Subject: Surge arrester for 10 kV lines

We run 10 kV lines and cables along a salty coast, and lightning keeps costing us transformers and cable heads. We need a surge arrester to connect between each phase and earth beside that gear. We expect to take 20,000 a year.

The network runs at 50 Hz. The arrester must live with 12 kV continuously and be rated for 15 kV. Our gear withstands 75 kV impulses, so we want no more than 42 kV across the terminals at 10 kA, 8/20 µs. It must also take two 500 A surges of 2 ms, a minute apart, then settle again at 12 kV without help.

At the bottom it bolts to an earthed bracket 4 to 6 mm thick with a 9 mm hole. At the top it takes a cable lug, 2 to 5 mm thick with an 8.4 mm hole. Our crews use M8 x 20 bolts with flat and spring washers, tightened to 15 N m, and need a bare flat at least 28 mm across at each end. The lead can pull 250 N sideways at the top, in any direction.

Please stay within 170 mm between the bolted faces, 85 mm across and 1.2 kg, since it is fitted by hand from a ladder. We need 120 mm of air between live and earthed metal, and at least 330 mm along the surface because of the salt.

If a unit is overloaded, the network can feed 20 kA into it for 0.2 s. It may be scrap afterwards, but it must not burst and throw pieces.

It hangs outdoors from -40 to +40 °C, in sun and rain, for 20 years with no servicing beyond inspection. Our target is a factory cost of 20 euros.

---

**What the voltages ask of the ceramic**

Zinc oxide varistors insulate again by themselves after a surge, so they need no spark gap. The peak of 15 kV is 21.2 kV, and the ceramic must not conduct below that. At 300 V/mm, 72 mm start to conduct at 21.6 kV.

I take three bought blocks, 42 mm across and 24 high. Each holds 12.6 kV at 10 kA, so three hold 37.8 kV. Two blocks would conduct at 14.4 kV. Ninety millimetres of ceramic would run cooler but hold 47 kV, over the 42 allowed.

The blocks are graded for 550 A over 2 ms. One such surge brings about 32 kJ (550 A x 2 ms x 29 kV) into 100 cm³. Two put 64 kJ into 549 g, which at 0.6 J/g K is a rise of about 195 K. That is high, so a 4.5 mm aluminium heat sink lies between each pair of blocks, and aluminium parts above and below draw heat from the outer faces.

**Porcelain tube or rubber on a wound core**

A porcelain tube is the familiar housing. With a 44 mm bore and an 8 mm wall, 140 mm of it weigh about 440 g before any sheds. The blocks weigh 549 g and the column's other parts about 250 g, so the unit would exceed 1.2 kg. Porcelain also breaks into heavy pieces when an arc bursts it.

I choose silicone rubber moulded directly over a core that carries its own loads. Separate sheds slipped onto a tube would mean eleven more pieces and their joints. One moulding serves the cost target better.

**Keeping every face closed**

The lead's pull bends the column, and a face that opens would arc. I size for 300 N, a fifth over the brief. A face 41 mm across inside its chamfer, under 7.4 kN, starts to open at 7.4 kN x 41 mm / 8 = 38 N m.

The wrap round the column could supply this force by its own stretch. That stretch is only about 0.2 mm, so 0.1 mm of settling would lose half the force. Disc springs follow such movement. Two nested pairs of DIN 2093 A31.5 in series, each spring squeezed 0.5 mm, give 7.4 kN from catalogue parts.

The springs go at the earthed end. The lowest block then starts 44.5 mm above the foot and sees 300 N x 108.5 mm = 33 N m. With the springs on top it would sit near the lower electrode and see 38 N m, with nothing in hand.

The stack's height varies, so a shim is picked for each column in steps of 0.1 mm, which holds the force between about 7.1 and 7.7 kN. Soft aluminium discs, 0.5 mm thick, lie on every block face.

**Taking current past the springs**

Springs touch along edges, which 10 kA would weld. Two tinned copper shunts bypass them. Each has two ring pads clamped at the ends of the pack and a bowed strap 13 x 0.5 mm. About 15.6 mm of the two straps together have 21 microohms, so at 10 kA their resistance leaves 0.21 V across the springs. A steel contact melts at about 0.6 V. The steep front of a surge adds an inductive voltage, so these contacts are to be checked in the surge test.

Hardened washers keep the springs' edges off the copper. An aluminium spacer houses the pack in a 32.2 mm pocket with two bays for the straps. Its rim stands 0.4 mm off the lower electrode and meets it just as the springs go flat.

**A core that holds together but lets gas out**

A closed glass tube would hold the column but trap the gas of a fault arc. I wind epoxy-wetted glass tape instead, six tapes each way, 10 mm wide and at 30 degrees to the axis. They leave 30 windows of 11.9 x 20.5 mm, 3,650 mm² in all, a quarter of the column's side.

At a row of windows, 69 mm of tape remain round the girth, 2.3 mm thick: 159 mm². The springs put 7,400 / 159 = 46.5 MPa along the axis there. The 300 N pull adds about 20, and dividing by cos² 30° gives some 90 MPa along the tapes.

The tape pulls into a groove in each electrode. A knurl on the neck passes on bolt torque: 15 N m at 16.5 mm radius is 910 N.

A shrunk polyester sleeve, greased inside, parts the column from the wrap. It keeps resin out of the spring pocket and lets the column slide, so the springs reach every face.

**Terminals without a leak path**

Both ends use one electrode, so a single turned part serves twice. Its M8 hole is blind. The thread is fully formed to 17 mm, since a bolt through a 2 mm lug and a spring washer alone goes in 16. The drill point leaves 1.8 mm of solid floor, so no water passes along the thread. The bare face is 32 mm across.

**Enough surface for salt**

The trunk is 52 mm across, with 2.5 mm of rubber over the wrap. Trunk and ends give about 163 mm of surface, and each 75 mm shed adds nearly 20. Eight sheds would stop at about 320 mm, and nine would leave little in hand. Eleven at 11.6 mm pitch, the top one 69 mm across, give about 375. They slope down outwards on top to shed rain.

**Processes at 20,000 a year**

- Electrodes, heat sinks and spacers are turned from aluminium bar. The 42 mm diameter they share with the blocks lets a vee jig align the column. The spacer's bays are then milled.
- Discs and shims are blanked from strip and tumbled, because a burr would bear on the ceramic.
- Shunts are blanked, folded and tinned.
- The housing is injected in a mould that parts lengthwise, so the sheds taper on both faces. A bare 1 mm of each neck gives the mould a place to shut.
- Blocks, springs, washers and sleeve tube are bought.

**Order of assembly**

1. Choose three blocks whose voltages add up, gauge the loose stack and pick the shim.
2. Stack washers and springs, link the two shunts, spread their bows to clear the free springs and slide these between the pads.
3. Stand the upper electrode head down. Add blocks with their discs and heat sinks, then shim, spacer, spring pack and lower electrode.
4. Clamp the column, grease it and shrink the sleeve on.
5. Press the core slightly short, wind the tape and cure it.
6. Prime the core, plug the terminal holes and mould the housing. Trim and test.

**Check against the brief**

- 12 kV continuous: met, 21.6 kV against a 17.0 kV peak.
- 15 kV rated: to be tested. Its 21.2 kV peak leaves a margin of only 2%, so blocks are matched by measured voltage.
- 42 kV at 10 kA: met, 37.8 kV.
- Two 500 A surges: to be tested. From 60 °C, two at the full 550 A would peak below 255 °C and stand at an estimated 210 °C after a minute, about the limit of stability. With nothing in hand, this stays open: the heat balance at 12 kV must be worked out from the blocks' losses when hot, and wider blocks taken if it runs away.
- 20 kA for 0.2 s: to be tested. The shunts last only an estimated 35 ms, by when the arc should have left through the windows. If it hasn't, the straps need about 2.4 times their section to last the 0.2 s.
- Size: met, 153 mm high and 75.3 across the mould seam.
- Mass: met, 1.01 kg.
- Bolts and bare faces: met, 32 mm flats and at least 10 mm of bolt in the hole through the thickest bracket.
- Air and surface distances: met, over 150 mm and about 375 mm.
- 250 N sideways: met at the block faces, where the lowest sees 27 N m and opens at about 33 with the weakest shim fit and a tenth of the force lost to friction. The wrap's hold in its grooves and the foot joint are to be tested. The joint sees 38 N m, and at 15 N m the bolt's roughly 9.4 kN keeps the whole face closed to about 41.
- 15 N m on the bolts: to be tested at the knurl.
- 20 years outdoors: to be tested in salt fog, sun and wet, and between -40 and +40 °C. The terminals are bare aluminium, which salt eats where it touches copper. I must ask what the lugs are made of; for copper ones the electrodes need tin plating.
- 20 euros: not costed. The shared electrode, catalogue springs and single moulding serve it.

design.py (build123d, millimetres) builds the pieces and their assembly, and ends with product, the parts list, where each made piece names the folder of its shop programs. Its other words: joins: how the copies of a body hold; flexible: thin and springy; order: each copy with the way it comes from, and how far; stands: false if it is held, hung or bolted down; mounted: what a wall, door or bench holds; in_place: wound, tied or threaded where it sits; yearly: how many are made in a year; spec: the ratings, loads, sizes and flows of such a product; tools: tool points with their payload.

FILE: design.py
"""Gapless metal-oxide surge arrester for 10 kV networks: a sprung column of varistor
blocks between two electrodes, tied by a glass wrap, under moulded silicone sheds."""
from math import cos, pi, radians, tan

from build123d import *

HEIGHT = 153
CONTINUOUS_KV = 12

# Varistor column: 72 of ceramic at 300 V/mm conduct from 21.6 kV and hold 38 kV at 10 kA.
# A soft disc lies on every face, and heat sinks between the blocks draw off the 32 kJ of 550 A for 2 ms.
# All have one diameter, so that the jig's vee and then the sleeve keep them in line.
COLUMN_D = 42
BLOCKS, BLOCK_H = 3, 24
DISC_T, SINK_H = 0.5, 4.5
CHAMFER = 0.5
# Shim: one or two discs, 0 to 3 in steps of 0.1, picked for each column so that it has its force at its length
SHIM_T = 1.5

# Electrode, measured from its contact face
NECK_D = 33
ELECTRODE_H, FLANGE_H = 25, 6
GROOVE_D, GROOVE_W, GROOVE_R, EDGE_R = 27, 7, 2, 1
GROOVE_Z = ELECTRODE_H - FLANGE_H - GROOVE_W
KNURL_Z = 7  # a straight knurl runs from here to the groove
# Terminal: ISO metric M8 x 1.25, fully formed to 17, for the M8 x 20 bolt of a lug M8 or of the earthed bracket
THREAD_D, THREAD_PITCH, MOUTH_D = 8, 1.25, 9.5
THREAD_DEPTH, DRILL_D, DRILL_DEPTH, DRILL_ANGLE = 20, 6.8, 22, 140
DRILL_POINT = DRILL_D / 2 / tan(radians(DRILL_ANGLE / 2))

# Spring pack: two nested pairs of DIN 2093 A31.5, squeezed to 7.4 kN between hard washers. It lies at the earthed end,
# so that the lead's pull puts 33 N m on the lowest block, whose faces stay closed to 38 N m.
SPRING_D, SPRING_BORE, SPRING_T, SPRING_FREE, SPRING_SQUEEZE = 31.5, 16.3, 1.75, 2.45, 0.5
SPRING_H = SPRING_FREE - SPRING_SQUEEZE
WASHER_D, WASHER_BORE, WASHER_T = 32, 22, 2
PACK_H = 2 * (WASHER_T + SPRING_T + SPRING_H)

# Two soft shunts, linked from opposite sides, lead the current round the pack, which clamps their pads
SHUNT_T, STRAP_W, STRAP_FILLET = 0.5, 13, 1
BEND_X, BEND_R, BOW_X, ARM_ANGLE = WASHER_D / 2 + 0.1, 0.5, 18.6, 15
SHUNT_H = PACK_H + 3 * SHUNT_T
PACK_Z = ELECTRODE_H + 2 * SHUNT_T

# Spacer: its pocket guides the pack, two bays clear the straps, and its rim meets the electrode when the springs are flat
POCKET_D, POCKET_DEPTH = WASHER_D + 0.2, 2 * WASHER_T + 4 * (SPRING_T + SHUNT_T)
BAY_D, BAY_W, BAY_R = 40, 20, 3.5
CELL_H = BLOCK_H + 2 * DISC_T
CELLS_Z = HEIGHT - ELECTRODE_H - BLOCKS * CELL_H - (BLOCKS - 1) * SINK_H
SHIM_Z = CELLS_Z - SHIM_T
SPACER_H = SHIM_Z - (PACK_Z + PACK_H + 2 * SHUNT_T) + POCKET_DEPTH

# Sleeve: shrunk on from flange to flange, over a film of silicone grease that shuts out the air.
# It keeps resin out of the spring pocket, and the column slides in it, so that the springs press on every face.
SLEEVE_T, SLEEVE_Z = 0.2, ELECTRODE_H - FLANGE_H / 2
SLEEVE_D = COLUMN_D + 2 * SLEEVE_T

# Wrap: six tapes each way cross in a lattice, whose windows open a quarter of the column's side to vent a fault arc
WRAP_D, WRAP_Z, WRAP_END_R = 47, KNURL_Z, 6.5
TAPES, TAPE_W, TAPE_ANGLE, WINDOW_ROWS, WINDOW_ANGLE = 6, 10, 30, 5, 10
TAPE_PITCH = pi * (WRAP_D + SLEEVE_D) / 2 / TAPES
WINDOW_W = TAPE_PITCH - TAPE_W / cos(radians(TAPE_ANGLE))
WINDOW_H, ROW_PITCH = (across / tan(radians(TAPE_ANGLE)) for across in (WINDOW_W, TAPE_PITCH / 2))

# Housing
TRUNK_D, DOME_R, FOOT_R = 52, 9, 7
COLLAR_D, COLLAR_H, COLLAR_R, COLLAR_BLEND = 35, 3.5, 0.4, 0.5
BARE_H = 1  # of each neck, for the mould to shut on
FOOT_COLLAR_H = 1.5
SHEDS, SHED_PITCH, FIRST_SHED_Z = 11, 11.6, 17
SHED_D, TOP_SHED_D = 75, 69
RIM_T, RIM_R, ROOT_R, SHED_SLOPE = 1.2, 0.5, 1.5, 6
SHED_DRAFT = 2
SEAM_W, SEAM_H = 0.4, 0.15
GATE_D, GATE_H, GATE_X, GATE_Z = 2, 4, 18, HEIGHT - BARE_H

ON_BASE = (Align.CENTER, Align.CENTER, Align.MIN)
TURNED_OVER = Rot(X=180)
LOWER_END, UPPER_END = Location(), Pos(Z=HEIGHT) * TURNED_OVER
CELL_PLACES = [Pos(Z=CELLS_Z + i * (CELL_H + SINK_H)) for i in range(BLOCKS)]


def corners(sketch, radius):
    """The corners of a half section that lie at this radius, from the bottom up."""
    return sketch.vertices().filter_by(lambda v: abs(v.X - radius) < 0.01).sort_by(Axis.Y)


def electrode_body():
    """Neck, groove and flange: the wrap pulls on the flange, and takes bolt torque from a knurl on the neck."""
    with BuildPart() as body:
        with BuildSketch(Plane.XZ) as half:
            Rectangle(NECK_D / 2, GROOVE_Z, align=Align.MIN)
            Rectangle(GROOVE_D / 2, ELECTRODE_H, align=Align.MIN)
            with Locations((0, ELECTRODE_H - FLANGE_H)):
                Rectangle(COLUMN_D / 2, FLANGE_H, align=Align.MIN)
            fillet(corners(half, GROOVE_D / 2), GROOVE_R)
            fillet([corners(half, NECK_D / 2)[-1], corners(half, COLUMN_D / 2)[0]], EDGE_R)
            chamfer([corners(half, NECK_D / 2)[0], corners(half, COLUMN_D / 2)[-1]], CHAMFER)
        revolve(axis=Axis.Z)
    return body.part


def make_electrode():
    with BuildPart() as electrode:
        add(electrode_body())
        with Locations(-Plane.XY):
            CounterSinkHole(THREAD_D / 2, MOUTH_D / 2, THREAD_DEPTH, counter_sink_angle=90)
            Hole(DRILL_D / 2, DRILL_DEPTH)
        with Locations((0, 0, DRILL_DEPTH)):
            Cone(DRILL_D / 2, 0, DRILL_POINT, align=ON_BASE, mode=Mode.SUBTRACT)
    return electrode.part


def slice_of_column(height, edge=0):
    with BuildPart() as piece:
        Cylinder(COLUMN_D / 2, height, align=ON_BASE)
        if edge:
            chamfer(piece.edges().filter_by(GeomType.CIRCLE), edge)
    return piece.part


def make_varistor():
    return slice_of_column(BLOCK_H, CHAMFER)


def make_heat_sink():
    return slice_of_column(SINK_H, CHAMFER)


def make_contact_disc():
    return slice_of_column(DISC_T)


def make_shim():
    return slice_of_column(SHIM_T)


def make_spacer():
    with BuildPart() as spacer:
        add(slice_of_column(SPACER_H, CHAMFER))
        with Locations((0, 0, SPACER_H)):
            Hole(POCKET_D / 2, POCKET_DEPTH)
        chamfer(spacer.faces().sort_by(Axis.Z)[-1].inner_wires()[0].edges(), CHAMFER)
        with BuildSketch(Plane.XY.offset(SPACER_H)) as bays:
            Circle(BAY_D / 2)
            Rectangle(COLUMN_D, BAY_W, mode=Mode.INTERSECT)
            fillet(bays.vertices().filter_by(lambda v: abs(v.Y) > 1), BAY_R)
        extrude(amount=-POCKET_DEPTH, mode=Mode.SUBTRACT)
    return spacer.part


def make_shunt():
    """Two ring pads on one strap, bowed into a back and two arms, which swing to follow the springs from free to flat."""
    middle_r, rise = BEND_R + SHUNT_T / 2, (SHUNT_H - SHUNT_T) / 2
    knee, back = BEND_X + middle_r * tan(radians(ARM_ANGLE / 2)), BOW_X - SHUNT_T / 2
    elbow = rise - (back - knee) * tan(radians(ARM_ANGLE))
    with BuildPart() as shunt:
        with BuildSketch(Plane.XY, Plane.XY.offset(2 * rise)) as pad:
            Circle(SPRING_D / 2)
            Rectangle(BEND_X, STRAP_W, align=(Align.MIN, Align.CENTER))
            fillet(pad.vertices().filter_by_position(Axis.X, 0, SPRING_D / 2), STRAP_FILLET)
            Circle(WASHER_BORE / 2, mode=Mode.SUBTRACT)
        extrude(amount=SHUNT_T)
        with BuildSketch(Plane.XZ.shift_origin((0, 0, SHUNT_H / 2))):
            with BuildLine():
                FilletPolyline((SPRING_D / 2, -rise), (knee, -rise), (back, -elbow), (back, elbow),
                               (knee, rise), (SPRING_D / 2, rise), radius=middle_r)
            trace(line_width=SHUNT_T)
        extrude(amount=STRAP_W / 2, both=True)
    return shunt.part


def make_thrust_washer():
    with BuildPart() as washer:
        Cylinder(WASHER_D / 2, WASHER_T, align=ON_BASE)
        Hole(WASHER_BORE / 2)
    return washer.part


def make_disc_spring():
    """As squeezed, standing on its outer edge."""
    with BuildPart() as spring:
        with BuildSketch(Plane.XZ):
            Polygon((SPRING_D / 2, 0), (SPRING_D / 2, SPRING_T), (SPRING_BORE / 2, SPRING_H),
                    (SPRING_BORE / 2, SPRING_H - SPRING_T), align=None)
        revolve(axis=Axis.Z)
    return spring.part


def make_sleeve():
    """As shrunk."""
    with BuildPart() as sleeve:
        Cylinder(SLEEVE_D / 2, HEIGHT - 2 * SLEEVE_Z, align=ON_BASE)
        Hole(COLUMN_D / 2)
    return sleeve.part


def column_body():
    """The outside of the electrodes and the sleeve, on which the tape is wound."""
    with BuildPart() as column:
        with Locations(LOWER_END, UPPER_END):
            add(electrode_body())
        with Locations((0, 0, HEIGHT / 2)):
            Cylinder(SLEEVE_D / 2, HEIGHT - 2 * SLEEVE_Z)
    return column.part


def make_wrap():
    """Hoop turns pull the tapes into the grooves and fill them. The lattice is as thick as its crossings all over"""
    with BuildPart() as wrap:
        with Locations((0, 0, HEIGHT / 2)):
            Cylinder(WRAP_D / 2, HEIGHT - 2 * WRAP_Z)
        fillet(wrap.edges().filter_by(GeomType.CIRCLE), WRAP_END_R)
        add(column_body(), mode=Mode.SUBTRACT)
        for row in range(WINDOW_ROWS):
            for i in range(TAPES // 2):
                with BuildSketch(Plane.XZ.rotated((0, 0, WINDOW_ANGLE + (i + row / 2) * 360 / TAPES))):
                    with Locations((0, HEIGHT / 2 + (row - WINDOW_ROWS // 2) * ROW_PITCH)):
                        Polygon((WINDOW_W / 2, 0), (0, WINDOW_H / 2), (-WINDOW_W / 2, 0), (0, -WINDOW_H / 2), align=None)
                extrude(amount=WRAP_D, both=True, mode=Mode.SUBTRACT)
    return wrap.part


def housing_outline():
    """Half section of trunk, domes, collars and sheds; the contact faces stand just proud of it."""
    trunk = TRUNK_D / 2
    with BuildSketch() as half:
        with Locations((0, FOOT_COLLAR_H)):
            Rectangle(trunk, HEIGHT - COLLAR_H - FOOT_COLLAR_H, align=Align.MIN)
        fillet(corners(half, trunk)[0], FOOT_R)
        fillet(corners(half, trunk)[-1], DOME_R)
        with Locations((0, BARE_H)):
            Rectangle(COLLAR_D / 2, HEIGHT - 2 * BARE_H, align=Align.MIN)
        fillet(corners(half, COLLAR_D / 2)[-2], COLLAR_BLEND)
        fillet(corners(half, COLLAR_D / 2)[-1], COLLAR_R)
        for i in range(SHEDS):
            rim = (SHED_D if i < SHEDS - 1 else TOP_SHED_D) / 2
            under, over = (RIM_T / 2 + (rim - trunk) * tan(radians(a)) for a in (SHED_DRAFT, SHED_SLOPE))
            with Locations((0, FIRST_SHED_Z + i * SHED_PITCH)):
                Polygon((trunk, -under), (rim, -RIM_T / 2), (rim, RIM_T / 2), (trunk, over), align=None)
        fillet(corners(half, SHED_D / 2) + corners(half, TOP_SHED_D / 2), RIM_R)
        fillet(corners(half, trunk)[1:-1], ROOT_R)
    return half.sketch


def make_housing():
    outline = housing_outline()
    with BuildPart() as housing:
        with BuildSketch(Plane.XZ):
            add(outline)
        revolve(axis=Axis.Z)
        # The seam of the mould's halves, and the stub of its gate on the collar
        with BuildSketch(Plane.XZ):
            add(outline)
            offset(amount=SEAM_H)
            mirror(about=Plane.YZ)
            with Locations((0, FOOT_COLLAR_H)):
                Rectangle(2 * SHED_D, HEIGHT - COLLAR_H - FOOT_COLLAR_H, align=(Align.CENTER, Align.MIN), mode=Mode.INTERSECT)
        extrude(amount=SEAM_W / 2, both=True)
        with Locations(-Plane((GATE_X, 0, GATE_Z))):
            Cylinder(GATE_D / 2, GATE_H, align=ON_BASE)
        add([column_body(), make_wrap()], mode=Mode.SUBTRACT)
    return housing.part


if __name__ == "__main__":
    electrode, varistor, disc, sink = make_electrode(), make_varistor(), make_contact_disc(), make_heat_sink()
    spring, washer, shunt = make_disc_spring(), make_thrust_washer(), make_shunt()
    pack_ends = Pos(Z=PACK_Z), Pos(Z=PACK_Z + PACK_H) * TURNED_OVER
    assembly = Compound(children=[
        LOWER_END * electrode,  # Electrode-1
        Location((0, 0, ELECTRODE_H)) * shunt,  # Shunt-1
        Location((0, 0, ELECTRODE_H + SHUNT_T), (0, 0, 180)) * shunt,  # Shunt-2
        *[end * washer for end in pack_ends],  # Thrust washer
        *[end * Pos(Z=WASHER_T + z) * spring for end in pack_ends for z in (0, SPRING_T)],  # Disc spring
        Location((0, 0, SHIM_Z)) * TURNED_OVER * make_spacer(),  # Spacer-1
        Location((0, 0, SHIM_Z)) * make_shim(),  # Shim-1
        *[place * Pos(Z=z) * disc for place in CELL_PLACES for z in (0, DISC_T + BLOCK_H)],  # Contact disc
        *[place * Pos(Z=DISC_T) * varistor for place in CELL_PLACES],  # Varistor
        *[place * Pos(Z=CELL_H) * sink for place in CELL_PLACES[:-1]],  # Heat sink
        UPPER_END * electrode,  # Electrode-2
        Location((0, 0, SLEEVE_Z)) * make_sleeve(),  # Sleeve-1
        Location() * make_wrap(),  # Wrap-1
        Location() * make_housing(),  # Housing-1
    ])

ELECTRODES = ["Electrode-1", "Electrode-2"]
CELLS = [copy for n in range(BLOCKS, 0, -1)
         for copy in (f"Contact disc-{2 * n}", f"Varistor-{n}", f"Contact disc-{2 * n - 1}", f"Heat sink-{n - 1}")][:-1]


def stacked(first, *others):
    """Column and pack are stacked head down."""
    return [{"put": [first]}, *[{"put": [copy], "from": [0, 0, -1], "travel": 30} for copy in others]]


product = {
    "name": "10 kV polymer surge arrester",
    "yearly": 20000,
    "pieces": {
        "Electrode": {"folder": "electrode", "material": "aluminium 6061-T6", "finish": "aluminium"},
        "Varistor": {"bought": "ZnO varistor block 42 x 24 over its metallised faces, glazed, impulse tested and graded: "
                               "5 kV rated, 7.2 kV at 1 mA, 12.6 kV at 10 kA, 550 A for 2 ms, 0.17 W",
                     "material": "ceramic ZnO varistor", "finish": "dark grey glaze", "grams": 183},
        "Contact disc": {"folder": "contact_disc", "material": "aluminium 1050-H14", "finish": "aluminium"},
        "Heat sink": {"folder": "heat_sink", "material": "aluminium 6061-T6", "finish": "aluminium"},
        "Shim": {"folder": "shim", "material": "aluminium 1050-H14", "finish": "aluminium"},
        "Spacer": {"folder": "spacer", "material": "aluminium 6061-T6", "finish": "aluminium"},
        "Disc spring": {"bought": "disc spring DIN 2093 A31.5 (31.5 x 16.3 x 1.75, 2.45 free), phosphated",
                        "material": "spring steel", "finish": "blackened steel", "grams": 7.8},
        "Thrust washer": {"bought": "support washer DIN 988 S22 x 32 x 2, hardened, phosphated",
                          "material": "spring steel", "finish": "blackened steel", "grams": 6.7},
        "Shunt": {"folder": "shunt", "material": "copper ETP", "finish": "tin", "flexible": True},
        "Sleeve": {"bought": "polyester heat-shrink tube, 45 as supplied, 0.2 wall, cut to length",
                   "material": "polyester film", "finish": "clear", "grams": 4},
        # Glass tape in epoxy
        "Wrap": {"folder": "wrap", "material": "insulation winding", "finish": "#c9c48a plastic"},
        "Housing": {"folder": "housing", "material": "silicone LSR", "finish": "#68747a plastic"},
    },
    "joins": [
        # No glue is added: the tape's own epoxy cures onto the sleeve's outside and locks behind the flanges
        *[["Wrap-1", copy, "glue"] for copy in (*ELECTRODES, "Sleeve-1")],
        # The silicone bonds to the wrap, to the necks and, through the windows, to the sleeve
        *[["Housing-1", copy, "overmould"] for copy in ("Wrap-1", *ELECTRODES, "Sleeve-1")],
    ],
    "order": [
        {"group": "springs", "steps": stacked("Thrust washer-2", *[f"Disc spring-{n}" for n in (3, 4, 2, 1)], "Thrust washer-1")},
        # A spreader opens the shunts' bows for the free springs; they close again as the column is pressed
        {"group": "pack", "steps": [{"put": ["Shunt-1"]}, {"put": ["Shunt-2"], "from": [-1, 0, 0], "travel": 40},
                                    {"put": ["@springs"], "from": [0, -1, 0], "travel": 40}]},
        *stacked("Electrode-2", *CELLS, "Shim-1", "Spacer-1", "@pack", "Electrode-1"),
        {"put": ["Sleeve-1"], "from": [0, 0, -1], "travel": HEIGHT},
        {"put": ["Wrap-1"], "in_place": "wound"},  # a press holds the springs squeezed until the wrap has cured
        {"put": ["Housing-1"], "in_place": "poured"},  # injected round the core in a closed mould
    ],
    "stands": False, "mounted": ["Electrode-1"],
    "spec": {
        "size": [SHED_D, SHED_D, HEIGHT],
        "grams": 1010,
        # Continuous voltage, standing current and fault current; it discharges 10 kA, or 550 A for 2 ms
        "volts": CONTINUOUS_KV * 1000, "amps": 0.001, "hz": 50, "ka": 20, "bil_kv": 75,
        "watts_lost": 0.5, "cooling": "AN",
        "ip": 67,  # of the sealed core only: the upper terminal is bare and live
        "mates": [[copy, f"M{THREAD_D}"] for copy in ELECTRODES],
        # The two terminal bolts and their spring washers belong to the installation
        "swap": {"pull": [0, 0, 1], "grip": "Housing-1", "release": "terminal bolts", "live": False, "tools": True},
        "loads": [{"on": "Electrode-2", "newtons": 300, "way": [1, 0, 0], "at": [0, 0, HEIGHT]}],
    },
}
